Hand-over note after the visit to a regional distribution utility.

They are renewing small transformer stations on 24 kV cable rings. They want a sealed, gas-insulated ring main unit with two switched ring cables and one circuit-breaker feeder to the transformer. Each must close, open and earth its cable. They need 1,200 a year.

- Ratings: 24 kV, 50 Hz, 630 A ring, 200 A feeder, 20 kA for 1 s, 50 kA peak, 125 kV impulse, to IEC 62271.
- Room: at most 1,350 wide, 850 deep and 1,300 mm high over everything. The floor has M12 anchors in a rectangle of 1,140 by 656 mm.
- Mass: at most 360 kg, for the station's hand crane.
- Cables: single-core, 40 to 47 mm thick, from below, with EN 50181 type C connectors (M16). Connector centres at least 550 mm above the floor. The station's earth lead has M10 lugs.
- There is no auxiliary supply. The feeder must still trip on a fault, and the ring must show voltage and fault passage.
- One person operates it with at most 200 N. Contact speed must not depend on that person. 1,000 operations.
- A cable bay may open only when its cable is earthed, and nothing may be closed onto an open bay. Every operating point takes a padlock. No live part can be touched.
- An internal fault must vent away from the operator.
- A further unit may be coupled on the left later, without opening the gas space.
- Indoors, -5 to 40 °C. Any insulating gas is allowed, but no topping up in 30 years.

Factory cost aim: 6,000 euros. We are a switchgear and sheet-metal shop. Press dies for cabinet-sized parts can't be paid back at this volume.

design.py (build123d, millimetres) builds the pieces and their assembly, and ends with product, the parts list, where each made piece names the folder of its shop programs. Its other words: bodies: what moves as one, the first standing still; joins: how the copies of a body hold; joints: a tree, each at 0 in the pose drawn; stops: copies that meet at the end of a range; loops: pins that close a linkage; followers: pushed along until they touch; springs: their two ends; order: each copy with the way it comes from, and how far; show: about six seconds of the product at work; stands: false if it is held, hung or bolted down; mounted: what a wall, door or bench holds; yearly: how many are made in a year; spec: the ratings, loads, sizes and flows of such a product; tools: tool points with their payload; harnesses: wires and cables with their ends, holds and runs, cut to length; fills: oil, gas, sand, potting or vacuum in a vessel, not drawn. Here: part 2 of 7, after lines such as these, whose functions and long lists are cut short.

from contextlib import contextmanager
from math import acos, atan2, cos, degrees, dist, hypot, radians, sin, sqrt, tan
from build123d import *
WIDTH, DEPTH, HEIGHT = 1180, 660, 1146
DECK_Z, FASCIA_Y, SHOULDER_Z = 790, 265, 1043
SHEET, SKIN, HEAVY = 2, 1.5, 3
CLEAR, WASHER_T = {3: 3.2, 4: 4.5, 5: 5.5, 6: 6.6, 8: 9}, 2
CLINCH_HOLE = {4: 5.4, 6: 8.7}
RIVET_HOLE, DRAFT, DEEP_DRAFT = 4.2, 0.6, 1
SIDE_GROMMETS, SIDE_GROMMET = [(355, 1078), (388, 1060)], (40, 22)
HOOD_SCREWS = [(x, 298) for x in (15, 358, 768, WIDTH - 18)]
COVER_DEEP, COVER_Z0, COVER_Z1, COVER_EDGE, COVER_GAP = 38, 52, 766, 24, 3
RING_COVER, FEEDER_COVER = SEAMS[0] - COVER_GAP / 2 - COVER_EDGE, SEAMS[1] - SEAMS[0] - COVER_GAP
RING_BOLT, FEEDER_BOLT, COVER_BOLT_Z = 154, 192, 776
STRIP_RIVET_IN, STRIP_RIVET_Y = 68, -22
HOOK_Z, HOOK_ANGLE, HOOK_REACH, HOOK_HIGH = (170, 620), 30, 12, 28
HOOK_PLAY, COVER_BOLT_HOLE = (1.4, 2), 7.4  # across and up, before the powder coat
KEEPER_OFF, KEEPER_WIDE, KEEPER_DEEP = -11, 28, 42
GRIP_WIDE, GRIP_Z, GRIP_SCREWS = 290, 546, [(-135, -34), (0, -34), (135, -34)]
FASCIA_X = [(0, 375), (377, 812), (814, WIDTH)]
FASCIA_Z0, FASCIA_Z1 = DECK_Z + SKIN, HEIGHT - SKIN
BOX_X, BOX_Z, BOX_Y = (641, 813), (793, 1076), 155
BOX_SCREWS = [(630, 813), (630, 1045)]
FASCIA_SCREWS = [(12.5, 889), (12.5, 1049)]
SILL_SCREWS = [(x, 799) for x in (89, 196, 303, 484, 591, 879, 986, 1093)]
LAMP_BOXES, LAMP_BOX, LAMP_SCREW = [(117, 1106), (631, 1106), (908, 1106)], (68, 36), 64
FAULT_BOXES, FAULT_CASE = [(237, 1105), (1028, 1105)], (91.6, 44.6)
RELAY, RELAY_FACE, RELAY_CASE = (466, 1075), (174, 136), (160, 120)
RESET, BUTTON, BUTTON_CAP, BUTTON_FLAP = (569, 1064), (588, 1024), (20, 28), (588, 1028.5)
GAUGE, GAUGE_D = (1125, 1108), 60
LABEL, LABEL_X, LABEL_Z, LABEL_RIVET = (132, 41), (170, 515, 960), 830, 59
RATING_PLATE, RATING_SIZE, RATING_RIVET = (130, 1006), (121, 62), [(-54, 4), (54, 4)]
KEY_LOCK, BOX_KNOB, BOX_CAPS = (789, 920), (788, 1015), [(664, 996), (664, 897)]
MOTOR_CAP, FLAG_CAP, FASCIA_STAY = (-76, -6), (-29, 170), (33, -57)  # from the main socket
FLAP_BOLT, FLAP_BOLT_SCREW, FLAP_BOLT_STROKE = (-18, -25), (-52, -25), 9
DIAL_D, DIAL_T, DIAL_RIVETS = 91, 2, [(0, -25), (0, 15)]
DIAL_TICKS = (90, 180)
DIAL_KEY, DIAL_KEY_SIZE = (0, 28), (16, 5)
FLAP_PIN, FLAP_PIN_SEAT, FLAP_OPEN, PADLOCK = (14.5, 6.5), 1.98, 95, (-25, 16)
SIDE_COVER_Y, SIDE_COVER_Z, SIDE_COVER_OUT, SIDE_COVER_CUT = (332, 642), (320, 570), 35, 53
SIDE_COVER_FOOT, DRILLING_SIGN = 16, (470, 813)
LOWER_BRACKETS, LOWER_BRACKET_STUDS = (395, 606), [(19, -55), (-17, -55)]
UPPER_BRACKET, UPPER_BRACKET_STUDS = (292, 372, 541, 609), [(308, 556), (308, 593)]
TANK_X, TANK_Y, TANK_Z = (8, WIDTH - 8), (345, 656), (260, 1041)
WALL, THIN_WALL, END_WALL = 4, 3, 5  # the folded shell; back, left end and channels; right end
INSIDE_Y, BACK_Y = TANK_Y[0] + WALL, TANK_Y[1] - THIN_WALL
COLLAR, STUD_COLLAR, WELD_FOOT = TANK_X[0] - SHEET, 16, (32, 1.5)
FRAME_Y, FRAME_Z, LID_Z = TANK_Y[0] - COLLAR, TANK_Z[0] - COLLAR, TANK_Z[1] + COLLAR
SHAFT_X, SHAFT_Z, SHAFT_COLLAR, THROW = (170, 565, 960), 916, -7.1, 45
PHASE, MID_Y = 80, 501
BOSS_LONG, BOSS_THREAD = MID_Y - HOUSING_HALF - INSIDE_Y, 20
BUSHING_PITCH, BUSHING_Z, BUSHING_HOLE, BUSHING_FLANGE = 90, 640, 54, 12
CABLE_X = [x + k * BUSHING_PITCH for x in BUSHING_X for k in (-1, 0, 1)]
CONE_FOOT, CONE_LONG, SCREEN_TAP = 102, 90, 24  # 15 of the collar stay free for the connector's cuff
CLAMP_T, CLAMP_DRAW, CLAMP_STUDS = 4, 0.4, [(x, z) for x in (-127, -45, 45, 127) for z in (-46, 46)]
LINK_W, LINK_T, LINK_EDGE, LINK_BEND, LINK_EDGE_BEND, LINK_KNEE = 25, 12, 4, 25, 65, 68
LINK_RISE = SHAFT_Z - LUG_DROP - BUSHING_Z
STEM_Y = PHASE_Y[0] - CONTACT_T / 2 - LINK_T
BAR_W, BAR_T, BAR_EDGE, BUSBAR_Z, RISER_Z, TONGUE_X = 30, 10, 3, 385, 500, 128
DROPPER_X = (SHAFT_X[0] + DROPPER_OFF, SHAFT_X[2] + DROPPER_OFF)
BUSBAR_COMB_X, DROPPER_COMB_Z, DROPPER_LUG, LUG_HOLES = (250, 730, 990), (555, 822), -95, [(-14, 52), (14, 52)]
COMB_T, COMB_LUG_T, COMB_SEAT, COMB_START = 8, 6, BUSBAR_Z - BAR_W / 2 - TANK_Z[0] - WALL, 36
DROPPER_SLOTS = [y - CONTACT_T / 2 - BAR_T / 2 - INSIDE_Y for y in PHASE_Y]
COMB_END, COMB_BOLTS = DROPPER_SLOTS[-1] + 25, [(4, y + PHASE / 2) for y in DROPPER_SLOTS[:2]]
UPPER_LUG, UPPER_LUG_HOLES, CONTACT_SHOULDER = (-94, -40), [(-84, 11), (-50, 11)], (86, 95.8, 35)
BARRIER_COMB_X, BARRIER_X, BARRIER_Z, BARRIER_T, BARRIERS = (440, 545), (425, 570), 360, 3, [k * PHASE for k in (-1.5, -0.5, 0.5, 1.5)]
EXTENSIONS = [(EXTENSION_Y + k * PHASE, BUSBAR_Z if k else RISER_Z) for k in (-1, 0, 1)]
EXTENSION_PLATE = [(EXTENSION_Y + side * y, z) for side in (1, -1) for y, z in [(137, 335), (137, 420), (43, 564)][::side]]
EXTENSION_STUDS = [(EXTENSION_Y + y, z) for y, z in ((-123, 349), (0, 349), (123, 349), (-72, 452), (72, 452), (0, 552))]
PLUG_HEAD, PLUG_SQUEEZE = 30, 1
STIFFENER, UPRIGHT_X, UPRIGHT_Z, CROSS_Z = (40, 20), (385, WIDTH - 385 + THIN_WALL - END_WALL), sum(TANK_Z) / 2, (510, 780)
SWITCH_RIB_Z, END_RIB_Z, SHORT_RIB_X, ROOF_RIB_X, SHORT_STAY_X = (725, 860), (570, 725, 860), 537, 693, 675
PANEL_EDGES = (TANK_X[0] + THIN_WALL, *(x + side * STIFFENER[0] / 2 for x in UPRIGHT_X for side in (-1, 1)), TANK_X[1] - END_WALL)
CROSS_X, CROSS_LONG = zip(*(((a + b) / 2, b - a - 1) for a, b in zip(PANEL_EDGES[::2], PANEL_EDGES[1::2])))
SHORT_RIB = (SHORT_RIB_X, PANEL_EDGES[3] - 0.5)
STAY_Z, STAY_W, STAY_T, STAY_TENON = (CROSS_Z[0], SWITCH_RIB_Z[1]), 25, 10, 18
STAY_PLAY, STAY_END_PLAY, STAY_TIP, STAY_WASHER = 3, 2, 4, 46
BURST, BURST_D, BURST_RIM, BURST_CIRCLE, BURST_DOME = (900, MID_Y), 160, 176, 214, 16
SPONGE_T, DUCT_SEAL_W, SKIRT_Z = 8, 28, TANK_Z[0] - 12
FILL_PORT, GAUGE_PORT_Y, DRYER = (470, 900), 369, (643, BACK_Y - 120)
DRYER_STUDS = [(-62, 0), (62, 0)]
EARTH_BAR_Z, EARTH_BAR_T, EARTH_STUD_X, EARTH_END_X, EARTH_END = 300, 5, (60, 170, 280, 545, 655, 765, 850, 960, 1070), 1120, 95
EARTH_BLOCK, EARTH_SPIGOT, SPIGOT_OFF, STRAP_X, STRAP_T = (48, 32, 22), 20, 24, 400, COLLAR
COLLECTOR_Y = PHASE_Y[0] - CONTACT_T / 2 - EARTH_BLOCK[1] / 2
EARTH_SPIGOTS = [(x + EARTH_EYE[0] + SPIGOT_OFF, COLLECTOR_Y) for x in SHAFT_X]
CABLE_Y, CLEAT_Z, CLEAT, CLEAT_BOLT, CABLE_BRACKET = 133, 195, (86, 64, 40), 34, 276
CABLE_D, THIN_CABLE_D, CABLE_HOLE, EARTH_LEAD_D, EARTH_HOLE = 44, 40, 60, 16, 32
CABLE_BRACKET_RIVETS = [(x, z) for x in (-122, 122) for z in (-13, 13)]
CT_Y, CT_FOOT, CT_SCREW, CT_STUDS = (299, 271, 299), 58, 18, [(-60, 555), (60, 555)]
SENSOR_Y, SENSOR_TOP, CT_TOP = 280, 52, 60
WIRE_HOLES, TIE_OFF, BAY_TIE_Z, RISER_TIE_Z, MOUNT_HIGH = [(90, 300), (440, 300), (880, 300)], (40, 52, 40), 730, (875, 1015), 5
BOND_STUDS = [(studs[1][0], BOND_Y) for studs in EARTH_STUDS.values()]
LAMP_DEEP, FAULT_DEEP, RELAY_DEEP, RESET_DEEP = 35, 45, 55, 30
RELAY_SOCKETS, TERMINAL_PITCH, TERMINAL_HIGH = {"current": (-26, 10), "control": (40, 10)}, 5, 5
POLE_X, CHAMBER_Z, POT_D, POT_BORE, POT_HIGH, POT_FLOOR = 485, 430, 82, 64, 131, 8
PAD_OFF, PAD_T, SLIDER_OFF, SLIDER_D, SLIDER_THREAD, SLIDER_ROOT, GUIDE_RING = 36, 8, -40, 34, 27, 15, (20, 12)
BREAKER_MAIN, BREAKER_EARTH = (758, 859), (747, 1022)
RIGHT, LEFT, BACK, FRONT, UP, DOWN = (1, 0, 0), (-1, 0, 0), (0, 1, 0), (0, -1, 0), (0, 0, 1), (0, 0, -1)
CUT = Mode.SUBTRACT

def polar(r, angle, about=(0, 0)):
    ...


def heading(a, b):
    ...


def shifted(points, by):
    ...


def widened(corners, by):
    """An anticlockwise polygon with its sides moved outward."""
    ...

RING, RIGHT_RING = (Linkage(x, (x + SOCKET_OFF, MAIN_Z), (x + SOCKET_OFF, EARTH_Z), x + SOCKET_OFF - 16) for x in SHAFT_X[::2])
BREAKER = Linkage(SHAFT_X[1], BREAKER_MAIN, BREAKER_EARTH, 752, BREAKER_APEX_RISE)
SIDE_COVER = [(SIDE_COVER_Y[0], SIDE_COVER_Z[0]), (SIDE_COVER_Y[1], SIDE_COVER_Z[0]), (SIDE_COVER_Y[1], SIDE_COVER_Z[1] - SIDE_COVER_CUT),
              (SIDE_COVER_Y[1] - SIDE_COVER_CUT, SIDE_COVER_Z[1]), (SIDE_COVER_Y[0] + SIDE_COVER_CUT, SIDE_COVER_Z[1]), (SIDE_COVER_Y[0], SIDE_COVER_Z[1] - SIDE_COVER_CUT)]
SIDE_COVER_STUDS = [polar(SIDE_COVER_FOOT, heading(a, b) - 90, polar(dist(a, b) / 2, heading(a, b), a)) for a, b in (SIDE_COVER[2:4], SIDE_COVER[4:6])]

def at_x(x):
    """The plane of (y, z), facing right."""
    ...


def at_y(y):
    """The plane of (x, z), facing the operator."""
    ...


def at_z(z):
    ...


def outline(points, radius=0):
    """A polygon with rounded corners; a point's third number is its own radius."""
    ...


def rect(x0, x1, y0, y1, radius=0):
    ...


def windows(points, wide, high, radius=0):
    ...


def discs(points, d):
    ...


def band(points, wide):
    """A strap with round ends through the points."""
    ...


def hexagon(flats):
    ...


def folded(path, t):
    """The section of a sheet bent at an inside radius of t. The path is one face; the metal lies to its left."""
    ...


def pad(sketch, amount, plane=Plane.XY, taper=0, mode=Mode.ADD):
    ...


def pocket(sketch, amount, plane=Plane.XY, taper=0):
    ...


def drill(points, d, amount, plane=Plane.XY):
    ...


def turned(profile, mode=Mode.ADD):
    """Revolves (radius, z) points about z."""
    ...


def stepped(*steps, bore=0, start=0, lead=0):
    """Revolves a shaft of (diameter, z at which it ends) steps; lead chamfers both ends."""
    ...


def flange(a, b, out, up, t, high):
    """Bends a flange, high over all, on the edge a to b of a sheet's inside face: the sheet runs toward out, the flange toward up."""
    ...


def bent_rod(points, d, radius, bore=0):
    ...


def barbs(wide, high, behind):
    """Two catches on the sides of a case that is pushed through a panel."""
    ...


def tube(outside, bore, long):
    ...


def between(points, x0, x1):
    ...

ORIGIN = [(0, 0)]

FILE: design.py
# ================================================================ cable covers and bays
def cable_cover(wide):
    with BuildPart() as cover:
        half, y, z0, z1 = wide / 2 - 2 * SHEET, SHEET - COVER_DEEP, COVER_Z0 + 2 * SHEET, COVER_Z1 - 2 * SHEET
        drop = HOOK_REACH / tan(radians(HOOK_ANGLE))
        pad(rect(-half, half, z0, z1), SHEET, at_y(y))
        flange((-half + 0.5, y, z1), (half - 0.5, y, z1), UP, BACK, SHEET, COVER_DEEP - 2 * SHEET)
        flange((-half + 0.5, y, z0), (half - 0.5, y, z0), DOWN, BACK, SHEET, COVER_DEEP - 1)
        for side in (-1, 1):
            flange((side * half, y, z0 + 0.5), (side * half, y, z1 - 0.5), (side, 0, 0), BACK, SHEET, COVER_DEEP)
            for z in HOOK_Z:
                pad(outline([(0, z), (HOOK_REACH, z - drop, 1), (HOOK_REACH, z - drop + HOOK_HIGH, 3), (0, z + HOOK_HIGH)]), -side * SHEET, at_x(side * wide / 2))
        drill([(side * (wide / 2 - STRIP_RIVET_IN), STRIP_RIVET_Y) for side in (-1, 1)], RIVET_HOLE, -SHEET, at_z(COVER_Z1))
        drill(shifted(GRIP_SCREWS, (0, GRIP_Z)), CLEAR[6], SHEET, at_y(y))
    return cover.part


def make_ring_cover():
    return cable_cover(RING_COVER)


def make_feeder_cover():
    return cable_cover(FEEDER_COVER)


def cover_strip(wide, bolt):
    """The upstand by which a cover is bolted to the posts."""
    with BuildPart() as strip:
        z = COVER_Z1 - 2 * SHEET
        pad(folded([(5 - COVER_DEEP, z), (0, z), (0, DECK_Z)], SHEET), wide - 16, at_x(8 - wide / 2))
        drill([(side * (wide / 2 - STRIP_RIVET_IN), STRIP_RIVET_Y) for side in (-1, 1)], RIVET_HOLE, SHEET, at_z(z))
        drill([(-bolt, COVER_BOLT_Z), (bolt, COVER_BOLT_Z)], COVER_BOLT_HOLE, SHEET, at_y(0))
    return strip.part


def make_ring_cover_strip():
    return cover_strip(RING_COVER, RING_BOLT)


def make_feeder_cover_strip():
    return cover_strip(FEEDER_COVER, FEEDER_BOLT)


def make_grip():
    with BuildPart() as grip:
        pad(folded([(0, -54), (0, 0), (-28, -43)], SHEET), GRIP_WIDE, at_x(-GRIP_WIDE / 2))
        drill(GRIP_SCREWS, CLINCH_HOLE[6], SHEET, at_y(0))
    return grip.part


def make_keeper():
    """The ledge inside a cover that the lock finger holds down. It reaches 6 behind the finger, so it can't slip out along the hooks"""
    with BuildPart() as keeper:
        pad(folded([(KEEPER_DEEP, 0), (0, 0), (0, -45)], 4), KEEPER_WIDE, at_x(0))
    return keeper.part


def make_cable_bracket():
    with BuildPart() as bracket:
        half, deep = CABLE_BRACKET / 2, TANK_Y[0] - SHEET - CABLE_Y - CLEAT[1] / 2
        pad(folded([(28 - half, deep), (-half, deep), (-half, 0), (half, 0), (half, deep), (half - 28, deep)], SHEET), 50, at_z(-25))
        drill(CABLE_BRACKET_RIVETS, RIVET_HOLE, SHEET, at_y(deep))
        drill([(k * BUSHING_PITCH + side * CLEAT_BOLT, 0) for k in (-1, 0, 1) for side in (-1, 1)], CLINCH_HOLE[6], SHEET, at_y(SHEET))
    return bracket.part


def make_cable_cleat():
    with BuildPart() as cleat:
        wide, deep, high = CLEAT
        pad(windows(ORIGIN, wide, deep, 4), high, at_z(-high / 2))
        drill(ORIGIN, CABLE_D, high, at_z(-high / 2))
        drill([(-CLEAT_BOLT, 0), (CLEAT_BOLT, 0)], CLEAR[6], deep, at_y(deep / 2))
    return cleat.part


def grommet(hole, bore):
    with BuildPart() as ring:
        stepped((hole + 3, 0), (hole, SHEET), (hole + 6, SHEET + 2), bore=bore, start=-1.5)
    return ring.part


def make_wire_grommet():
    return grommet(20, 14)


def make_tie_mount():
    """The bundle lies along x, on the bridge."""
    with BuildPart() as mount:
        pad(windows(ORIGIN, 28, 28, 2), 2)
        pad(windows(ORIGIN, 9, 4), MOUNT_HIGH)
        pocket(windows(ORIGIN, 5, 4), 1.6, at_z(2))
    return mount.part


def cone_grommet(hole, cable):
    with BuildPart() as cone:
        r, lip = hole / 2, cable / 2 - 1
        turned([(r - 2, 0), (r, 0), (r, SHEET), (r + 5, SHEET), (r + 5, 4), (r, 4), (lip + 2, 26), (lip, 26), (r - 2, 4)])
    return cone.part


def make_cable_grommet():
    return cone_grommet(CABLE_HOLE, THIN_CABLE_D)


def make_earth_grommet():
    return cone_grommet(EARTH_HOLE, EARTH_LEAD_D)


def make_side_grommet():
    with BuildPart() as blank:
        high, wide = SIDE_GROMMET
        pad(windows(ORIGIN, wide + 6, high + 6, 13.5), 4)
        fillet(blank.edges().group_by(Axis.Z)[-1], 2.5)
        pad(windows(ORIGIN, wide, high, 10.5), -SHEET)
        pad(windows(ORIGIN, wide + 1.4, high + 1.4, 11.2), -1.5, at_z(-SHEET))
    return blank.part


def make_earth_bar():
    """Its end is bent forward, clear of the tank, and takes the station's earth lead: bar end 30"""
    with BuildPart() as bar:
        pad(folded([(30, 0), (EARTH_END_X, 0), (EARTH_END_X, EARTH_END)], EARTH_BAR_T), BAR_W, at_y(BAR_W / 2))
        drill([(x, 0) for x in (*EARTH_STUD_X, STRAP_X)], CLEAR[8], EARTH_BAR_T)
        drill([(0, EARTH_END - 15), (0, EARTH_END - 45)], 11, -EARTH_BAR_T, at_x(EARTH_END_X))
    return bar.part


def make_earth_collector():
    """Joins the three earth blocks on the tank's roof"""
    with BuildPart() as bar:
        xs = [x for x, _ in EARTH_SPIGOTS]
        pad(rect(xs[0] - 15, xs[-1] + 15, -BAR_W / 2, BAR_W / 2), STRAP_T)
        drill([(x, 0) for x in (*xs, STRAP_X)], CLEAR[8], STRAP_T)
    return bar.part


def make_earth_strap():
    """Leads from the collector down the tank's face to the earth bar: 20 kA for a second warm its 180 mm2 by 75 K"""
    with BuildPart() as strap:
        lap = TANK_Z[1] + 2 * STRAP_T
        path = [(TANK_Y[0], EARTH_BAR_Z - 15), (TANK_Y[0], lap), (COLLECTOR_Y + 12, lap)]
        pad(folded(path, STRAP_T), BAR_W, at_x(-BAR_W / 2))
        drill([(0, EARTH_BAR_Z)], 15, STRAP_T, at_y(TANK_Y[0]))
        pocket(band([(0, COLLECTOR_Y), (0, COLLECTOR_Y + 20)], CLEAR[8]), STRAP_T, at_z(lap))  # slides round the upper stud
    return strap.part


def make_transformer_shelf():
    with BuildPart() as shelf:
        z = BUSHING_Z - CT_FOOT
        pad(folded([(FRAME_Y, z - 42), (FRAME_Y, z), (CT_Y[1] - 14, z)], HEAVY), 260, at_x(-130))
        drill(CT_STUDS, CLEAR[8], HEAVY, at_y(FRAME_Y))
        drill([(k * BUSHING_PITCH + side * CT_SCREW, y) for k, y in zip((-1, 0, 1), CT_Y) for side in (-1, 1)], CLEAR[6], -HEAVY, at_z(z))
    return shelf.part


def make_current_transformer():
    with BuildPart() as ring:
        pad(discs(ORIGIN, 106), 26, at_z(-13))
        pad(rect(-26, 26, -CT_FOOT, -40), 26, at_z(-13))
        pad(rect(-12, 12, 45, CT_TOP, 2), 26, at_z(-13))
        drill(ORIGIN, 72, 26, at_z(-13))
        drill([(-CT_SCREW, 0), (CT_SCREW, 0)], 6, -11, at_y(-CT_FOOT))
    return ring.part


def make_fault_sensor():
    with BuildPart() as ring:
        pad(discs(ORIGIN, 87), 20, at_z(-10))
        pad(rect(-10, 10, 38, SENSOR_TOP, 2), 20, at_z(-10))
        drill(ORIGIN, 70, 20, at_z(-10))
        pocket(rect(-0.5, 0.5, -50, 0), 20, at_z(-10))
    return ring.part


# ================================================================ side cover
def make_side_cover():
    """Guards the busbar extension. Its rim stands on the brackets."""
    with BuildPart() as cover:
        x, deep = SHEET - SIDE_COVER_OUT, SIDE_COVER_OUT - HEAVY
        face = widened(SIDE_COVER, -2 * SHEET)
        pad(outline(face), -SHEET, at_x(x))
        for k, (a, b) in enumerate(zip(face, face[1:] + face[:1])):
            way = heading(a, b)
            a, b, out, footed = polar(0.5, way, a), polar(-0.5, way, b), (0, *polar(1, way - 90)), k in (2, 4)
            flange((x, *a), (x, *b), out, RIGHT, SHEET, deep - 2 * SHEET * footed)
            if footed:
                a, b = (polar(2 * SHEET, way - 90, p) for p in (polar(18, way, a), polar(-18, way, b)))
                flange((-HEAVY - 2 * SHEET, *a), (-HEAVY - 2 * SHEET, *b), RIGHT, out, SHEET, SIDE_COVER_FOOT + 13)
        drill(SIDE_COVER_STUDS, CLEAR[8], -SHEET, at_x(-HEAVY))
        drill([(-18, y) for y in LOWER_BRACKETS], CLINCH_HOLE[6], SHEET, at_z(SIDE_COVER_Z[0]))
    return cover.part


def make_lower_bracket():
    with BuildPart() as bracket:
        edge = 34 - 2 * HEAVY
        pad(outline([(-34, -77, 4), (34, -77, 4), (34, -42), (edge, -42), (edge, -2 * HEAVY), (-34, -2 * HEAVY)]), -HEAVY, at_x(0))
        flange((-HEAVY, -34, -2 * HEAVY), (-HEAVY, edge - 3, -2 * HEAVY), UP, LEFT, HEAVY, 28)
        flange((-HEAVY, edge, -38), (-HEAVY, edge, -10), BACK, LEFT, HEAVY, 24)
        drill(LOWER_BRACKET_STUDS, CLEAR[8], -HEAVY, at_x(0))
        drill([(-18, 0)], CLEAR[6], -HEAVY)
        drill([(-16, -24)], CLEAR[6], HEAVY, at_y(34))  # takes the bolt that couples a further unit
    return bracket.part


def make_upper_bracket():
    with BuildPart() as bracket:
        y0, y1, z0, z1 = UPPER_BRACKET
        edge = y1 - 2 * HEAVY
        pad(outline([(y0, z0, 4), (y1, z0, 4), (y1, z0 + 30), (edge, z0 + 30), (edge, z1 - 10), (y1, z1 - 10), (y1, z1, 4), (y0, z1, 4)]), -HEAVY, at_x(0))
        flange((-HEAVY, edge, z0 + 33), (-HEAVY, edge, z1 - 13), BACK, LEFT, HEAVY, 24)
        drill([*UPPER_BRACKET_STUDS, SIDE_COVER_STUDS[1]], CLEAR[8], -HEAVY, at_x(0))
        drill([(-16, z0 + 44)], CLEAR[6], HEAVY, at_y(y1))
    return bracket.part


def make_thick_washer():
    return tube(21, 8.4, HEAVY)


def make_warning_sign():
    with BuildPart() as sign:
        pad(outline([(-58, 0), (58, 0), (0, 98)], 5), 0.5)
    return sign.part


def make_drilling_sign():
    """Forbids drilling where the tank lies behind the panel."""
    with BuildPart() as sign:
        pad(discs(ORIGIN, 60), 0.5)
    return sign.part


# ================================================================ fascia
def socket_holes(linkage, plane):
    for hub in (linkage.main, linkage.earth):
        drill([hub], 22, -SKIN, plane)
        drill(shifted(DIAL_RIVETS, hub), CLEAR[3], -SKIN, plane)
        pocket(windows(shifted([DIAL_KEY], hub), *(size + 0.2 for size in DIAL_KEY_SIZE)), -SKIN, plane)


def fascia_blank(k, seams, cut_out=()):
    """One section of the fascia with its folds and the openings that all three have. seams: (side, z at which that fold begins)."""
    x0, x1 = (x - side * 2 * SKIN * (side in dict(seams)) for x, side in zip(FASCIA_X[k], (-1, 1)))
    top, y, face = FASCIA_Z1 - 2 * SKIN, FASCIA_Y + SKIN, at_y(FASCIA_Y)
    pad(outline([(x0, FASCIA_Z0), *(cut_out or [(x1, FASCIA_Z0)]), (x1, top), (x0, top)]), -SKIN, face)
    flange((max(x0 + 0.5, 3), y, top), (min(x1 - 0.5, WIDTH - 3), y, top), UP, BACK, SKIN, 45)
    for side, z in seams:
        x = x0 if side < 0 else x1
        flange((x, y, z), (x, y, top - 0.5), (side, 0, 0), BACK, SKIN, 10)
    pocket(windows([RING.rocker], 24, 18), -5, at_y(FASCIA_Y + 6))  # clears the screw of a pillar
    drill(between(HOOD_SCREWS, x0, x1), CLINCH_HOLE[6], -SKIN, at_z(FASCIA_Z1))
    drill([BOND_STUDS[k]], 4, -SKIN, at_z(FASCIA_Z1))  # for the earth stud
    drill(between(SILL_SCREWS, x0, x1) + shifted([(-LAMP_SCREW, 0), (LAMP_SCREW, 0)], LAMP_BOXES[k]), CLEAR[4], -SKIN, face)
    pocket(windows([LAMP_BOXES[k]], LAMP_BOX[0] + 1, LAMP_BOX[1] + 1, 1), -SKIN, face)
    drill([(SHAFT_X[k], SHAFT_Z)], 24, -SKIN, face)
    drill([(LABEL_X[k] + side * LABEL_RIVET, LABEL_Z) for side in (-1, 1)], CLEAR[3], -SKIN, face)


def ring_openings(linkage, indicator):
    face = at_y(FASCIA_Y)
    socket_holes(linkage, face)
    pocket(windows([indicator], 92, 45), -SKIN, face)  # IEC 61554 cut-out for a 96 x 48 instrument
    drill([linkage.at(*MOTOR_CAP)], 22, -SKIN, face)
    drill([linkage.at(*FLAG_CAP)], 14, -SKIN, face)


def make_left_fascia():
    with BuildPart() as fascia:
        face = at_y(FASCIA_Y)
        fascia_blank(0, [(1, FASCIA_Z0)])
        ring_openings(RING, FAULT_BOXES[0])
        drill([*FASCIA_SCREWS, RING.at(*FASCIA_STAY)], CLEAR[6], -SKIN, face)
        drill(shifted(RATING_RIVET, RATING_PLATE), CLEAR[3], -SKIN, face)
        drill([RING.at(*FLAP_BOLT_SCREW)], CLEAR[4], -SKIN, face)
    return fascia.part


def make_feeder_fascia():
    with BuildPart() as fascia:
        face, x, z = at_y(FASCIA_Y), BOX_X[0] + 4, BOX_Z[1] - 3
        fascia_blank(1, [(-1, FASCIA_Z0), (1, z)], [(x, FASCIA_Z0), (x, z, 3), (FASCIA_X[1][1] - 2 * SKIN, z)])
        pocket(windows([RELAY], RELAY_CASE[0] + 0.4, RELAY_CASE[1] + 0.4), -SKIN, face)
        pocket(windows([BUTTON], BUTTON_CAP[0] + 1.5, BUTTON_CAP[1] + 1.5, 3), -SKIN, face)
        drill(shifted(DIAL_RIVETS, BUTTON_FLAP), CLEAR[3], -SKIN, face)
        drill([RESET], 19.2, -SKIN, face)
        drill(BOX_SCREWS, CLINCH_HOLE[6], -SKIN, face)
    return fascia.part


def make_right_fascia():
    with BuildPart() as fascia:
        face = at_y(FASCIA_Y)
        fascia_blank(2, [(-1, FASCIA_Z0)])
        ring_openings(RIGHT_RING, FAULT_BOXES[1])
        drill([(WIDTH - x, z) for x, z in FASCIA_SCREWS], CLEAR[6], -SKIN, face)
        drill([GAUGE], GAUGE_D + 1, -SKIN, face)
    return fascia.part


def make_breaker_box():
    with BuildPart() as box:
        (x0, x1), (z0, z1) = ((a + 2 * SKIN, b - 2 * SKIN) for a, b in (BOX_X, BOX_Z))
        face, y, deep = at_y(BOX_Y), BOX_Y + SKIN, FASCIA_Y - BOX_Y
        pad(rect(x0, x1, z0, z1), -SKIN, face)
        flange((x0 + 0.5, y, z1), (x1 - 0.5, y, z1), UP, BACK, SKIN, deep)
        flange((x0 + 0.5, y, z0), (x1 - 0.5, y, z0), DOWN, BACK, SKIN, 10)
        flange((x1, y, z0 + 0.5), (x1, y, z1 - 0.5), RIGHT, BACK, SKIN, deep)
        flange((x0, y, z0 + 0.5), (x0, y, z1 - 0.5), LEFT, BACK, SKIN, deep - 2 * SKIN)
        flange((BOX_X[0], FASCIA_Y - 2 * SKIN, z0 + 0.5), (BOX_X[0], FASCIA_Y - 2 * SKIN, z1 - 0.5), BACK, LEFT, SKIN, 22)
        socket_holes(BREAKER, face)
        drill(BOX_CAPS, 28, -SKIN, face)
        drill([BOX_KNOB], 14, -SKIN, face)
        drill([KEY_LOCK], 22.3, -SKIN, face)
        drill(BOX_SCREWS, CLEAR[6], SKIN, at_y(FASCIA_Y))
    return box.part


def make_dial():
    with BuildPart() as dial:
        r = DIAL_D / 2
        pad(discs(ORIGIN, DIAL_D), DIAL_T)
        pad(rect(1 - r, -27, 2 - r, -14, 3), DIAL_T)
        pad(discs([(34, -33)], 22), DIAL_T)
        drill(ORIGIN, 22, DIAL_T)
        drill(DIAL_RIVETS, CLEAR[3], DIAL_T)
        for angle in DIAL_TICKS:  # the two ends of its arrow
            pocket(band([polar(r - 11, angle), polar(r - 4, angle)], 2), -0.4, at_z(DIAL_T))
        pad(windows([DIAL_KEY], *DIAL_KEY_SIZE, 0.5), -SKIN)  # sets it square in the fascia for riveting
        pocket(windows([DIAL_KEY], *(size - 2.2 for size in DIAL_KEY_SIZE)), -SKIN)
    return dial.part


def make_ring_earth_dial():
    with BuildPart() as dial:
        add(make_dial())
        pocket(rect(-60, -16, 28, 60, 3), DIAL_T)
    return dial.part


def make_feeder_earth_dial():
    with BuildPart() as dial:
        add(make_dial())
        drill([(BOX_KNOB[0] - BREAKER_EARTH[0], BOX_KNOB[1] - BREAKER_EARTH[1])], 33, DIAL_T)
    return dial.part


def make_hasp():
    """Carries the flap's pin; a padlock through its cheeks keeps the flap shut."""
    with BuildPart() as hasp:
        half = 14
        pad(rect(-half, half, -36, 20), SKIN)
        flange((0.5 - half, -36, SKIN), (half - 0.5, -36, SKIN), FRONT, UP, SKIN, 16)
        for side in (-1, 1):
            flange((side * half, -35.5, SKIN), (side * half, -14, SKIN), (side, 0, 0), UP, SKIN, 22)
            flange((side * half, FLAP_PIN[0] - 3, SKIN), (side * half, FLAP_PIN[0] + 3, SKIN), (side, 0, 0), UP, SKIN, FLAP_PIN[1] + 3)
        fillet(hasp.edges().filter_by(Axis.X).filter_by(lambda e: e.length < 2 and e.center().Z > 9), 2.9)
        drill([PADLOCK], 7, 40, at_x(-20))
        drill([FLAP_PIN], 2.2, 40, at_x(-20))
        drill(ORIGIN, 20, SKIN)
        drill(DIAL_RIVETS, CLEAR[3], SKIN)
    return hasp.part


def button_window():
    """The trip button's opening, as seen from the middle of its hasp."""
    return windows(shifted([BUTTON], (-BUTTON_FLAP[0], -BUTTON_FLAP[1])), *(size + 1.5 for size in BUTTON_CAP), 3)


def make_button_hasp():
    with BuildPart() as hasp:
        add(make_hasp())
        pocket(button_window(), SKIN)
    return hasp.part


def make_button_plate():
    """Lifts hasp and flap, so that the flap shuts clear of the trip button."""
    with BuildPart() as plate:
        pad(rect(-24, 24, -40, 20, 4), DIAL_T)
        pocket(button_window(), DIAL_T)
        drill(DIAL_RIVETS, CLEAR[3], DIAL_T)
    return plate.part


def make_flap():
    with BuildPart() as flap:
        top, back = FLAP_PIN[0] + 4.5, at_z(10)
        cheeks = [(side * 20.1, (top - 10) / 2) for side in (-1, 1)]
        pad(outline([(-23, top), (-23, -10), (-14, -10), (-14, -33, 2), (14, -33, 2), (14, -10), (23, -10), (23, top)]), 2, back)
        pad(windows(cheeks, 5.8, top + 10), -10, back, DRAFT)
        pocket(windows(cheeks, 2.2, top + 6), 10, taper=DRAFT)
        pocket(outline([(6, 0), (12, 2.5), (top - 0.04, 2.5, 4), (top - 0.04, 6.6), (top + 1, 6.6), (top + 1, 0)]), 46, at_x(-23))
        drill([FLAP_PIN], FLAP_PIN_SEAT, 46, at_x(-23))
    return flap.part


def make_flap_bolt_case():
    with BuildPart() as case:
        x = FLAP_BOLT_SCREW[0] - FLAP_BOLT[0]
        pad(rect(-39, 0, -14, 14, 3), 20)
        pad(rect(-39, -29, -14, 14, 3), -DIAL_T)
        drill([(x, 0)], 4, 8, at_z(-DIAL_T))
        pocket(rect(-32, -4, -8, 8), -9, at_z(20))
        drill([(0, PADLOCK[1])], 5.2, -4, at_x(0))
    return case.part


def make_flap_bolt():
    with BuildPart() as bolt:
        pad(rect(-23, -4, -7.9, 7.9), 10, at_z(11))
        pocket(windows([(-18, 0), (-13.5, 0), (-9, 0)], 2, 12), -1, at_z(21))
        pad(discs([(0, PADLOCK[1])], 5), 13, at_x(-4))
    return bolt.part


def blanking_cap(d, high, hole):
    with BuildPart() as cap:
        r = hole / 2
        turned([(0, high), (d / 2, high, min(high - 0.5, 4)), (d / 2, 0), (r, 0), (r, -SKIN), (r + 0.5, -SKIN), (r - 0.5, -6), (r - 1.5, -6), (r - 1.5, high - 2), (0, high - 2)])
    return cap.part


def make_small_cap():
    return blanking_cap(19, 4, 14)


def make_motor_cap():
    return blanking_cap(27, 3, 22)


def make_lock_cap():
    return blanking_cap(35, 5, 28)


def make_tall_cap():
    return blanking_cap(32, 14, 14)


def make_circuit_label():
    with BuildPart() as label:
        pad(windows(ORIGIN, *LABEL, 1), SKIN)
        drill([(-LABEL_RIVET, 0), (LABEL_RIVET, 0)], CLEAR[3], SKIN)
    return label.part


def make_rating_plate():
    with BuildPart() as plate:
        x, y = RATING_SIZE[0] / 2, RATING_SIZE[1] / 2
        pad(outline([(-x, -y), (x, -y), (x, y), (27 - x, y), (27 - x, y + 28), (-x, y + 28)], 1), SKIN)
        drill(RATING_RIVET, CLEAR[3], SKIN)
    return plate.part


def make_notice_plate():
    with BuildPart() as plate:
        pad(windows(ORIGIN, 82, 70, 1), 0.5)
    return plate.part


def make_key_label():
    with BuildPart() as label:
        pad(windows(ORIGIN, 32, 16, 5), 0.5)
    return label.part


RELAY_SCREEN, FAULT_SCREEN = ((-15, 26), 82, 33), ((-12, 6), 44, 17)


def make_relay():
    with BuildPart() as relay:
        pad(windows(ORIGIN, *RELAY_FACE, 4), 12)
        chamfer(relay.edges().group_by(Axis.Z)[-1], 1.5)
        pad(windows(ORIGIN, *RELAY_CASE), -RELAY_DEEP)
        terminal_strip(RELAY_SOCKETS["current"], 7, RELAY_DEEP)  # the transformers can't be unplugged; the seventh way earths their star point
        pocket(windows([RELAY_SOCKETS["control"]], 21, 15.5), 8, at_z(-RELAY_DEEP))  # pluggable terminal 5.08, 4 ways
        barbs(RELAY_CASE[0], 40, SKIN)
        face = at_z(12)
        pocket(windows([RELAY_SCREEN[0]], *RELAY_SCREEN[1:]), -2, face)
        pocket(rect(-84, 84, -4, -2.5), -1, face)  # edge of the settings flap
        pocket(rect(47, 80, -54, -8, 2), -1, face)  # battery lid
        pad(windows([(63, -32)], 16, 24, 2), 1.5, at_z(11))
        pad(windows([(-28, -26), (0, -26)], 20, 13, 6), 1.5, face)
        pad(windows([(-62, y) for y in (14, 26, 38)], 8, 8, 1.5), 1.5, face)
        pad(discs([(-57, -10)], 9), 3, face)
        pad(discs([(36, y) for y in (14, 23, 32, 41)], 4), 1, face)
    return relay.part


def make_relay_screen():
    with BuildPart() as screen:
        pad(windows(ORIGIN, *RELAY_SCREEN[1:]), 1)
    return screen.part


def make_fault_indicator():
    with BuildPart() as unit:
        pad(windows(ORIGIN, 96, 52, 3), 9)
        chamfer(unit.edges().group_by(Axis.Z)[-1], 1.5)
        pad(windows(ORIGIN, *FAULT_CASE), -FAULT_DEEP)
        pocket(windows(ORIGIN, 24, 11.5), 6, at_z(-FAULT_DEEP))  # pluggable terminal 3.81, 6 ways
        barbs(FAULT_CASE[0], 20, SKIN)
        face = at_z(9)
        pocket(windows([FAULT_SCREEN[0]], *FAULT_SCREEN[1:]), -2, face)
        pad(windows([(-12, -12), (3, -12), (36, -15)], 11, 6, 2.5), 1, face)
        pad(discs([(20, 4), (41, 16), (41, 1)], 4.5), 1, face)
    return unit.part


def make_fault_screen():
    with BuildPart() as screen:
        pad(windows(ORIGIN, *FAULT_SCREEN[1:]), 1)
    return screen.part


def terminal_strip(at, ways, deep):
    """Fixed screw terminals on an instrument's back."""
    pad(windows([at], ways * TERMINAL_PITCH + 2, 12), -TERMINAL_HIGH, at_z(-deep))


def make_voltage_indicator():
    """Its leads end in fixed terminals, each with a 90 V limiter to earth, so no tap is ever left open."""
    with BuildPart() as unit:
        pad(windows(ORIGIN, *LAMP_BOX, 1.5), LAMP_DEEP + 7, at_z(-LAMP_DEEP))
        terminal_strip((0, 0), 4, LAMP_DEEP)
        pad(windows(ORIGIN, 2 * LAMP_SCREW + 12, 18, 3), -8, at_z(-SKIN))
        drill([(-LAMP_SCREW, 0), (LAMP_SCREW, 0)], 4, -8, at_z(-SKIN))
        pocket(rect(-29, 29, -2, 14, 1), -2, at_z(7))
        pad(discs([(x, 6) for x in (-16, 0, 16)], 8), 1.5, at_z(5))  # one lamp a phase
        drill([(x, -10) for x in (-16, 0, 16)], 4, -8, at_z(7))  # phasing sockets
    return unit.part


def make_reset_button():
    with BuildPart() as button:
        turned([(0, -RESET_DEEP), (9.5, -RESET_DEEP), (9.5, -8), (10.1, -SKIN), (9.5, -SKIN), (9.5, 0), (12.5, 0), (11, 3), (7.5, 3), (7.5, 1), (0, 1)])
    return button.part


def make_reset_key():
    with BuildPart() as key:
        turned([(0, 0), (7.3, 0), (7.3, 5, 1.5), (0, 5)])
    return key.part


def make_gauge():
    with BuildPart() as gauge:
        r = GAUGE_D / 2
        turned([(0, 4), (r - 3, 4), (r - 3, 5), (r - 4.5, 5), (r - 4.5, 7), (r, 7, 1.5), (r, -26, 2), (0, -26)])
        pad(hexagon(17), -18, at_z(-26))
        drill(ORIGIN, 10, 14, at_z(-44))
    return gauge.part


def make_gauge_face():
    with BuildPart() as face:
        pad(discs(ORIGIN, GAUGE_D - 6), 1)
        pocket(windows([(0, 2)], 32, 17, 2), 1)
        drill([(-9, -15), (9, -15)], 4, 1)
    return face.part


# ================================================================ tank
def make_tank_shell():
    with BuildPart() as shell:
        path = [(BACK_Y, TANK_Z[1]), (TANK_Y[0], TANK_Z[1]), (TANK_Y[0], TANK_Z[0]), (BACK_Y, TANK_Z[0])]
        pad(folded(path, WALL), PANEL_EDGES[-1] - PANEL_EDGES[0], at_x(PANEL_EDGES[0]))
        drill([(x, BUSHING_Z) for x in CABLE_X], BUSHING_HOLE, WALL, at_y(INSIDE_Y))
        drill([(x, SHAFT_Z) for x in SHAFT_X], 40.1, WALL, at_y(INSIDE_Y))
        drill([FILL_PORT], 12.1, WALL, at_y(INSIDE_Y))
        drill([BURST], BURST_D, WALL, at_z(TANK_Z[0]))
        drill([(GAUGE[0], GAUGE_PORT_Y)], 10.1, -WALL, at_z(TANK_Z[1]))
        drill(EARTH_SPIGOTS, EARTH_SPIGOT + 0.15, -WALL, at_z(TANK_Z[1]))
    return shell.part


def end_wall(t):
    pad(outline([(TANK_Y[0] + 0.5, SKIRT_Z), (BACK_Y, SKIRT_Z), (BACK_Y, TANK_Z[1]), (TANK_Y[0] + 0.5, TANK_Z[1], 2 * WALL)]), t, at_x(0))


def make_tank_end():
    """Thicker than the rest, as the droppers beside it leave no room for stiffeners."""
    with BuildPart() as wall:
        end_wall(END_WALL)
    return wall.part


def make_extension_end():
    with BuildPart() as wall:
        end_wall(THIN_WALL)
        drill(EXTENSIONS, BUSHING_HOLE, THIN_WALL, at_x(0))
    return wall.part


STAY_SLOT = (STAY_TENON + STAY_PLAY, STAY_T + STAY_PLAY)


def make_tank_back():
    with BuildPart() as wall:
        pad(rect(*TANK_X, *TANK_Z), THIN_WALL)
        pocket(windows([(SHORT_STAY_X, STAY_Z[1]), *((x, z) for x in UPRIGHT_X for z in STAY_Z)], *STAY_SLOT), THIN_WALL)
        pocket(windows([(x, CROSS_Z[0]) for x in CROSS_X], *STAY_SLOT[::-1]), THIN_WALL)
    return wall.part


def stiffener(long, stays=(), slot=STAY_SLOT):
    """A channel along y, with a slot for each stay."""
    with BuildPart() as channel:
        half, deep = STIFFENER[0] / 2, STIFFENER[1]
        pad(folded([(half, 0), (half, deep), (-half, deep), (-half, 0)], THIN_WALL), long, at_y(long / 2))
        for y in stays:
            pocket(windows([(0, y)], *slot), deep)
    return channel.part


def make_upright_stiffener():
    return stiffener(TANK_Z[1] - TANK_Z[0] - 20, [z - UPRIGHT_Z for z in STAY_Z])


def make_short_stiffener():
    """It ends beside the breaker's rod."""
    return stiffener(SHORT_RIB[1] - SHORT_RIB[0], [SHORT_STAY_X - sum(SHORT_RIB) / 2], STAY_SLOT[::-1])


def make_cross_stiffener():
    return stiffener(CROSS_LONG[0], [0])


def make_middle_stiffener():
    return stiffener(CROSS_LONG[1], [0])


def make_frame_stiffener():
    """Lies across floor, roof or left end, and stops short of the back's channels."""
    return stiffener(BACK_Y - INSIDE_Y - 2 * STIFFENER[1] - STAY_END_PLAY)


def make_tank_stay():
    """Ties the back to the front: 6 kN in service, 24 kN and 135 MPa when the disc bursts.
    Its pointed rear tenon has 1.5 of play all round and its shoulder stands short, so the back beds on its seam alone."""
    with BuildPart() as stay:
        near, far, tip = INSIDE_Y + STIFFENER[1], BACK_Y - STIFFENER[1] - STAY_END_PLAY, TANK_Y[1] + THIN_WALL + 1
        seat, body, tenon = STAY_SLOT[0] / 2 - 0.15, STAY_W / 2, STAY_TENON / 2
        side = [(seat, near - THIN_WALL), (seat, near), (body, near), (body, far), (tenon, far), (tenon, tip), (tenon - STAY_TIP, tip + STAY_TIP)]
        pad(outline(side + [(-x, y) for x, y in side[::-1]]), STAY_T, at_z(-STAY_T / 2))
    return stay.part


def make_stay_washer():
    """Follows a tenon wherever it stands and covers the back's slot. It is welded gas-tight to both."""
    with BuildPart() as washer:
        pad(discs(ORIGIN, STAY_WASHER), THIN_WALL)
        pocket(windows(ORIGIN, STAY_TENON + 0.3, STAY_T + 0.3), THIN_WALL)
    return washer.part

def make_weld_boss():
    with BuildPart() as boss:
        stepped((WELD_FOOT[0], 3), (18, BOSS_LONG), lead=0.4)
        drill(ORIGIN, 8, -BOSS_THREAD, at_z(BOSS_LONG))
    return boss.part


def make_earth_block():
    """Takes a star point's current out through the roof, in copper all the way. Its two blind holes don't meet, so it is gas-tight."""
    with BuildPart() as block:
        wide, deep, high = EARTH_BLOCK
        pad(windows([(-SPIGOT_OFF / 2, 0)], wide, deep), -high)
        stepped((EARTH_SPIGOT, WALL + STRAP_T))
        drill(ORIGIN, 8, -16, at_z(WALL + STRAP_T))
        drill([(-SPIGOT_OFF, -high / 2)], 8, BOSS_THREAD, at_y(deep / 2))
    return block.part


def make_gauge_boss():
    with BuildPart() as boss:
        stepped((WELD_FOOT[0] + 2, 3), (16, 12), bore=10.1)
    return boss.part


def make_comb_lug():
    with BuildPart() as lug:
        pad(outline([(-55, 0), (55, 0), (24, 62, 10), (-24, 62, 10)]), COMB_LUG_T)
        drill(LUG_HOLES, 6, COMB_LUG_T)
    return lug.part


def make_upper_lug():
    with BuildPart() as lug:
        (x0, x1), deep = UPPER_LUG, STIFFENER[1]
        pad(outline([(x0, 0), (x1, 0), (x1, deep, 8), (x0, deep, 8)]), COMB_LUG_T)
        drill(UPPER_LUG_HOLES, 6, COMB_LUG_T)
    return lug.part


def make_lifting_lug():
    """Its tail carries the load to the tank's back."""
    with BuildPart() as lug:
        tail = BACK_Y - MID_Y
        pad(outline([(-45, 0), (tail, 0), (tail, 10, 4), (38, 24, 10), (24, 58, 18), (-24, 58, 18)]), 6, at_z(-3))
        drill([(0, 30)], 28, 6, at_z(-3))
    return lug.part


def make_feedthrough():
    """Holds two shaft seals 20 x 30 x 7, behind a lead-in of 15 degrees, and a bearing 6804."""
    with BuildPart() as housing:
        turned([(10.25, -7), (20, -7), (20, 0), (22, 0), (22, 22), (21, 23), (16.02, 23), (16.02, 16), (15.4, 16), (15, 14.5), (15, 0.5), (10.25, 0.5)])
    return housing.part


def make_shaft_seal():
    return tube(30, 20, 7)


def make_bearing_outer():
    return tube(32, 24.3, 7)


def make_bearing_inner():
    return tube(23.8, 20, 7)


GAUGE_PIPE = [(0, 0, -WALL), *((0, y, GAUGE[1] - TANK_Z[1]) for y in (0, FASCIA_Y + 32 - GAUGE_PORT_Y))], 10, 25, 6  # corners, diameter, bend, bore


def make_gauge_pipe():
    with BuildPart() as pipe:
        bent_rod(*GAUGE_PIPE)
    return pipe.part


def make_fill_valve():
    with BuildPart() as valve:
        stepped((12, 0), (34, 3), (22, 18), start=-WALL)
        pad(hexagon(24), 14, at_z(18))
        drill(ORIGIN, 6, 20, at_z(-WALL))
    return valve.part


BURST_STUDS, BURST_HIGH = [polar(BURST_CIRCLE / 2, 36 * k) for k in range(10)], COLLAR + CLAMP_DRAW + CLAMP_T


def make_burst_gasket():
    return tube(BURST_RIM, BURST_D, 2)


def make_bursting_disc():
    """Its 200 cm2 hold an internal arc of 20 kA to the 2 bar at which it opens."""
    with BuildPart() as foil:
        rim, foot, knee, t = BURST_RIM / 2, BURST_D / 2 - 1, BURST_D / 4, 0.5
        turned([(rim, 0), (rim, t), (foot, t), (knee, BURST_DOME + t, 2 * knee), (0, BURST_DOME + t), (0, BURST_DOME), (knee - 0.1, BURST_DOME, 2 * knee - t), (foot - 0.1, 0)])
    return foil.part


def make_burst_ring():
    """Its recess centres disc and gasket; its rim bottoms on the tank when the gasket is squeezed by 20%."""
    with BuildPart() as ring:
        stepped((BURST_RIM + 5, BURST_HIGH - CLAMP_T), (BURST_CIRCLE + 20, BURST_HIGH), bore=BURST_D)
        drill(ORIGIN, BURST_RIM + 0.1, 2.1)
        drill(BURST_STUDS, CLEAR[8], -CLAMP_T, at_z(BURST_HIGH))
    return ring.part


def make_dryer_holder():
    """A cage that holds the bag on the tank's floor, clear of the last seam."""
    with BuildPart() as holder:
        pad(folded([(-76, COLLAR), (-42, COLLAR), (-42, 25), (42, 25), (42, COLLAR), (76, COLLAR)], 1), 118, at_y(59))
        for side in (-1, 1):
            flange((-38, side * 59, 25), (38, side * 59, 25), (0, side, 0), DOWN, 1, 24)
        drill([(x, y) for x in (-22, 0, 22) for y in (-30, 0, 30)], 14, 1, at_z(25))
        drill(DRYER_STUDS, CLEAR[8], 1, at_z(COLLAR))
    return holder.part


def make_dryer_bag():
    with BuildPart() as bag:
        pad(rect(-42, 42, 0, 25, 8), 120, at_y(60))
    return bag.part


# ================================================================ bushings
SEAL_GROOVE = [(29.8, 0), (29.8, 3.1), (35, 3.1), (35, 0)]  # for an O-ring 62 x 4
STEM_D, STEM_END = 25, TANK_Y[0] - STEM_Y
SCREEN = (43, 42, -25, CONE_FOOT - 6)


def make_cable_bushing():
    """EN 50181 outer cone, type C: 46 to 56 across, 90 long, on a collar of 70. Collar and flange have a conductive coat, earthed by the clamp plate, so no field reaches the sensors."""
    with BuildPart() as bushing:
        tip, r = CONE_FOOT + CONE_LONG, STEM_D / 2
        turned([(r, -54), (18, -54, 2), (26, -14), (26.5, 0), *SEAL_GROOVE, (42, 0), (42, BUSHING_FLANGE), (35, BUSHING_FLANGE), (35, CONE_FOOT), (28, CONE_FOOT), (23, tip, 1), (r, tip)])
        turned([(SCREEN[1] / 2, SCREEN[2]), (SCREEN[0] / 2, SCREEN[2]), (SCREEN[0] / 2, SCREEN[3]), (SCREEN[1] / 2, SCREEN[3])], CUT)
        drill([(0, SCREEN_TAP)], 8, 35 - SCREEN[1] / 2, at_y(35))
    return bushing.part


def make_bushing_stem():
    with BuildPart() as stem:
        tip = CONE_FOOT + CONE_LONG
        stepped((STEM_D, tip), start=STEM_END)
        drill(ORIGIN, 16, -30, at_z(tip))
        drill(ORIGIN, 8, 18, at_z(STEM_END))
    return stem.part


def make_bushing_screen():
    """The capacitive tap of the voltage indicator. It runs on under the sensors, into the connector's screened cuff."""
    return tube(SCREEN[0], SCREEN[1], SCREEN[3] - SCREEN[2])


def make_screen_terminal():
    with BuildPart() as terminal:
        stepped((8, 14.5))
        drill(ORIGIN, 4, -9, at_z(14.5))
    return terminal.part


def make_bushing_clamp():
    with BuildPart() as plate:
        pad(windows(ORIGIN, 278, 116, 10), CLAMP_T)
        drill([(k * BUSHING_PITCH, 0) for k in (-1, 0, 1)], 73, CLAMP_T)
        drill(CLAMP_STUDS, CLEAR[8], CLAMP_T)
    return plate.part


def make_extension_bushing():
    """An inner cone for the coupling to a further unit."""
    with BuildPart() as bushing:
        r = STEM_D / 2
        turned([(r, -90), (19, -90, 2), (25.5, -55), (26.5, 0), *SEAL_GROOVE, (42, 0), (42, BUSHING_FLANGE), (30, BUSHING_FLANGE), (29.5, 20), (20, 20), (15, -45), (r, -45)])
    return bushing.part


def make_extension_stem():
    with BuildPart() as stem:
        hole = TANK_X[0] - TONGUE_X
        stepped((STEM_D, -45), start=hole - 15)
        drill(ORIGIN, 14, -25, at_z(-45))
        pocket(windows([(-10, 0), (BAR_T + 10, 0)], 20, 30), 32, at_z(hole - 15))
        drill([(0, hole)], CLEAR[8], BAR_T, at_x(0))
    return stem.part


def make_extension_plug():
    """Larger than its cone, so that no air stays in the joint; the plug plate presses it home."""
    with BuildPart() as plug:
        turned([(0, -45), (15.4, -45), (20.4, 20), (29, 20), (29, PLUG_HEAD, 4), (0, PLUG_HEAD)])
    return plug.part


def make_extension_clamp():
    with BuildPart() as plate:
        pad(outline(EXTENSION_PLATE, 10), CLAMP_T, at_x(0))
        drill(EXTENSIONS, 62, CLAMP_T, at_x(0))
        drill(EXTENSION_STUDS, CLEAR[8], CLAMP_T, at_x(0))
    return plate.part


PLUG_SPACER = PLUG_HEAD - PLUG_SQUEEZE - BUSHING_FLANGE - CLAMP_T


def make_plug_plate():
    """Bolted to the tank on six spacer nuts, and so earthed, it squeezes the heads of the three plugs."""
    with BuildPart() as plate:
        pad(outline(EXTENSION_PLATE, 10), HEAVY, at_x(0))
        drill(EXTENSION_STUDS, CLEAR[8], HEAVY, at_x(0))
    return plate.part


# ================================================================ bars and links
def flat_bar(holes):
    """All its edges are rounded against discharges."""
    with BuildPart() as bar:
        pad(band([(holes[0], 0), (holes[-1], 0)], BAR_W), BAR_T)
        fillet(bar.edges().filter_by(Plane.XY), BAR_EDGE)
        drill([(x, 0) for x in holes], CLEAR[8], BAR_T)
    return bar.part


def make_busbar():
    return flat_bar([x - TONGUE_X for x in (TONGUE_X, DROPPER_X[0], POLE_X + PAD_OFF, DROPPER_X[1])])


def make_dropper():
    return flat_bar([0, SHAFT_Z - BUSBAR_Z])


def make_riser():
    return flat_bar([0, RISER_Z - BUSBAR_Z])


def cable_link(path, bend):
    """Round-edged copper bar from hole to hole, lying flat across y at both. Its ends are rounded like the busbars', against discharges."""
    with BuildPart() as link:
        r, half = LINK_W / 2, LINK_T / 2
        with BuildLine() as middle:
            FilletPolyline(*path, radius=bend)
        sweep(windows(ORIGIN, LINK_W, LINK_T, LINK_EDGE), middle.wire())
        for hole, inner in ((path[0], path[1]), (path[-1], path[-2])):
            out = Vector(hole) - Vector(inner)
            end = Plane(origin=hole, x_dir=Vector(BACK).cross(out), z_dir=out)
            revolve(end * outline([(0, -half), (r, -half, LINK_EDGE), (r, half, LINK_EDGE), (0, half)]), Axis(hole, FRONT), 180)
            drill([(hole[0], hole[2])], CLEAR[8], LINK_T, at_y(hole[1] + half))
    return link.part


FRONT_LINK = [(0, 0, 0), (0, 0, LINK_RISE), (-BUSHING_PITCH, 0, LINK_RISE)]
MIDDLE_LINK, REAR_LINK = ([(0, 0, 0), (0, 0, LINK_KNEE), (0, y, LINK_KNEE), (0, y, LINK_RISE)] for y in (PHASE, 2 * PHASE))


def make_front_link():
    return cable_link(FRONT_LINK, LINK_EDGE_BEND)


def make_middle_link():
    return cable_link(MIDDLE_LINK, LINK_BEND)


def make_rear_link():
    return cable_link(REAR_LINK, LINK_BEND)


def busbar_comb(half):
    """Braces the busbars against a fault's forces. Its slots leave room for their epoxy coat."""
    with BuildPart() as comb:
        top = COMB_SEAT + BAR_W
        pad(outline([(-30, COMB_START), (30, COMB_START), (half, COMB_SEAT - 20), (half, top), (-half, top), (-half, COMB_SEAT - 20)], 6), COMB_T)
        pocket(windows([(k * PHASE, top) for k in (-1, 0, 1)], BAR_T + 1, 2 * BAR_W + 1, BAR_EDGE + 0.5), COMB_T)
        drill(LUG_HOLES, CLEAR[6], COMB_T)
    return comb.part


def make_busbar_comb():
    return busbar_comb(108)


BARRIER_SLOTS, BARRIER_SLOT = [[(x, BARRIER_Z - TANK_Z[0] - WALL), (x, COMB_SEAT + BAR_W + BARRIER_T)] for x in BARRIERS], BARRIER_T + 0.2


def barrier_comb_blank():
    return busbar_comb(BARRIERS[-1] + 12)


def make_barrier_comb():
    """One on each side of the breaker's exhaust. The phase barriers are bonded in its narrow slots."""
    with BuildPart() as comb:
        add(barrier_comb_blank())
        for slot in BARRIER_SLOTS:
            pocket(band(slot, BARRIER_SLOT), COMB_T)
    return comb.part


def make_phase_barrier():
    """Reaches up to the pole block: each pole's exhaust cools in a duct of its own, away from the other phases and the tank."""
    with BuildPart() as barrier:
        pad(rect(*BARRIER_X, BARRIER_Z, CHAMBER_Z, 4), BARRIER_T)
    return barrier.part


def dropper_slots(side):
    """The slots open toward the side."""
    pocket(windows([(side * BAR_W / 2, y) for y in DROPPER_SLOTS], 2 * BAR_W + 0.4, BAR_T + 0.4, BAR_EDGE + 0.3), COMB_T)
    drill(COMB_BOLTS, 8.4, COMB_T)


def make_dropper_comb():
    with BuildPart() as comb:
        pad(outline([(DROPPER_LUG - 26, COMB_START), (BAR_W / 2, COMB_START), (BAR_W / 2, COMB_END), (-45, COMB_END), (DROPPER_LUG - 26, 70)], 6), COMB_T)
        dropper_slots(1)
        drill(shifted(LUG_HOLES, (DROPPER_LUG, 0)), CLEAR[6], COMB_T)
    return comb.part


def make_upper_comb():
    """Holds the droppers just under the switch, where a fault pulls a bus contact outward with 1.2 kN. Its foot passes in front of the housing."""
    with BuildPart() as comb:
        (x0, x1), foot = UPPER_LUG, BOSS_LONG - 1.5
        pad(outline([(x0, 2), (x1 + 6, 2), (BAR_W / 2, COMB_START), (BAR_W / 2, COMB_END), (-45, COMB_END), (-62, foot), (x0, foot)], 6), COMB_T)
        dropper_slots(1)
        drill(UPPER_LUG_HOLES, CLEAR[6], COMB_T)
    return comb.part


def make_comb_keeper():
    """Bolted under a dropper comb, it shuts the slots."""
    with BuildPart() as keeper:
        pad(rect(-6, BAR_W + 2, COMB_START, COMB_END, 6), COMB_T)
        dropper_slots(-1)
    return keeper.part


# ================================================================ rotary switch
PLANES = (-PHASE, 0, PHASE)
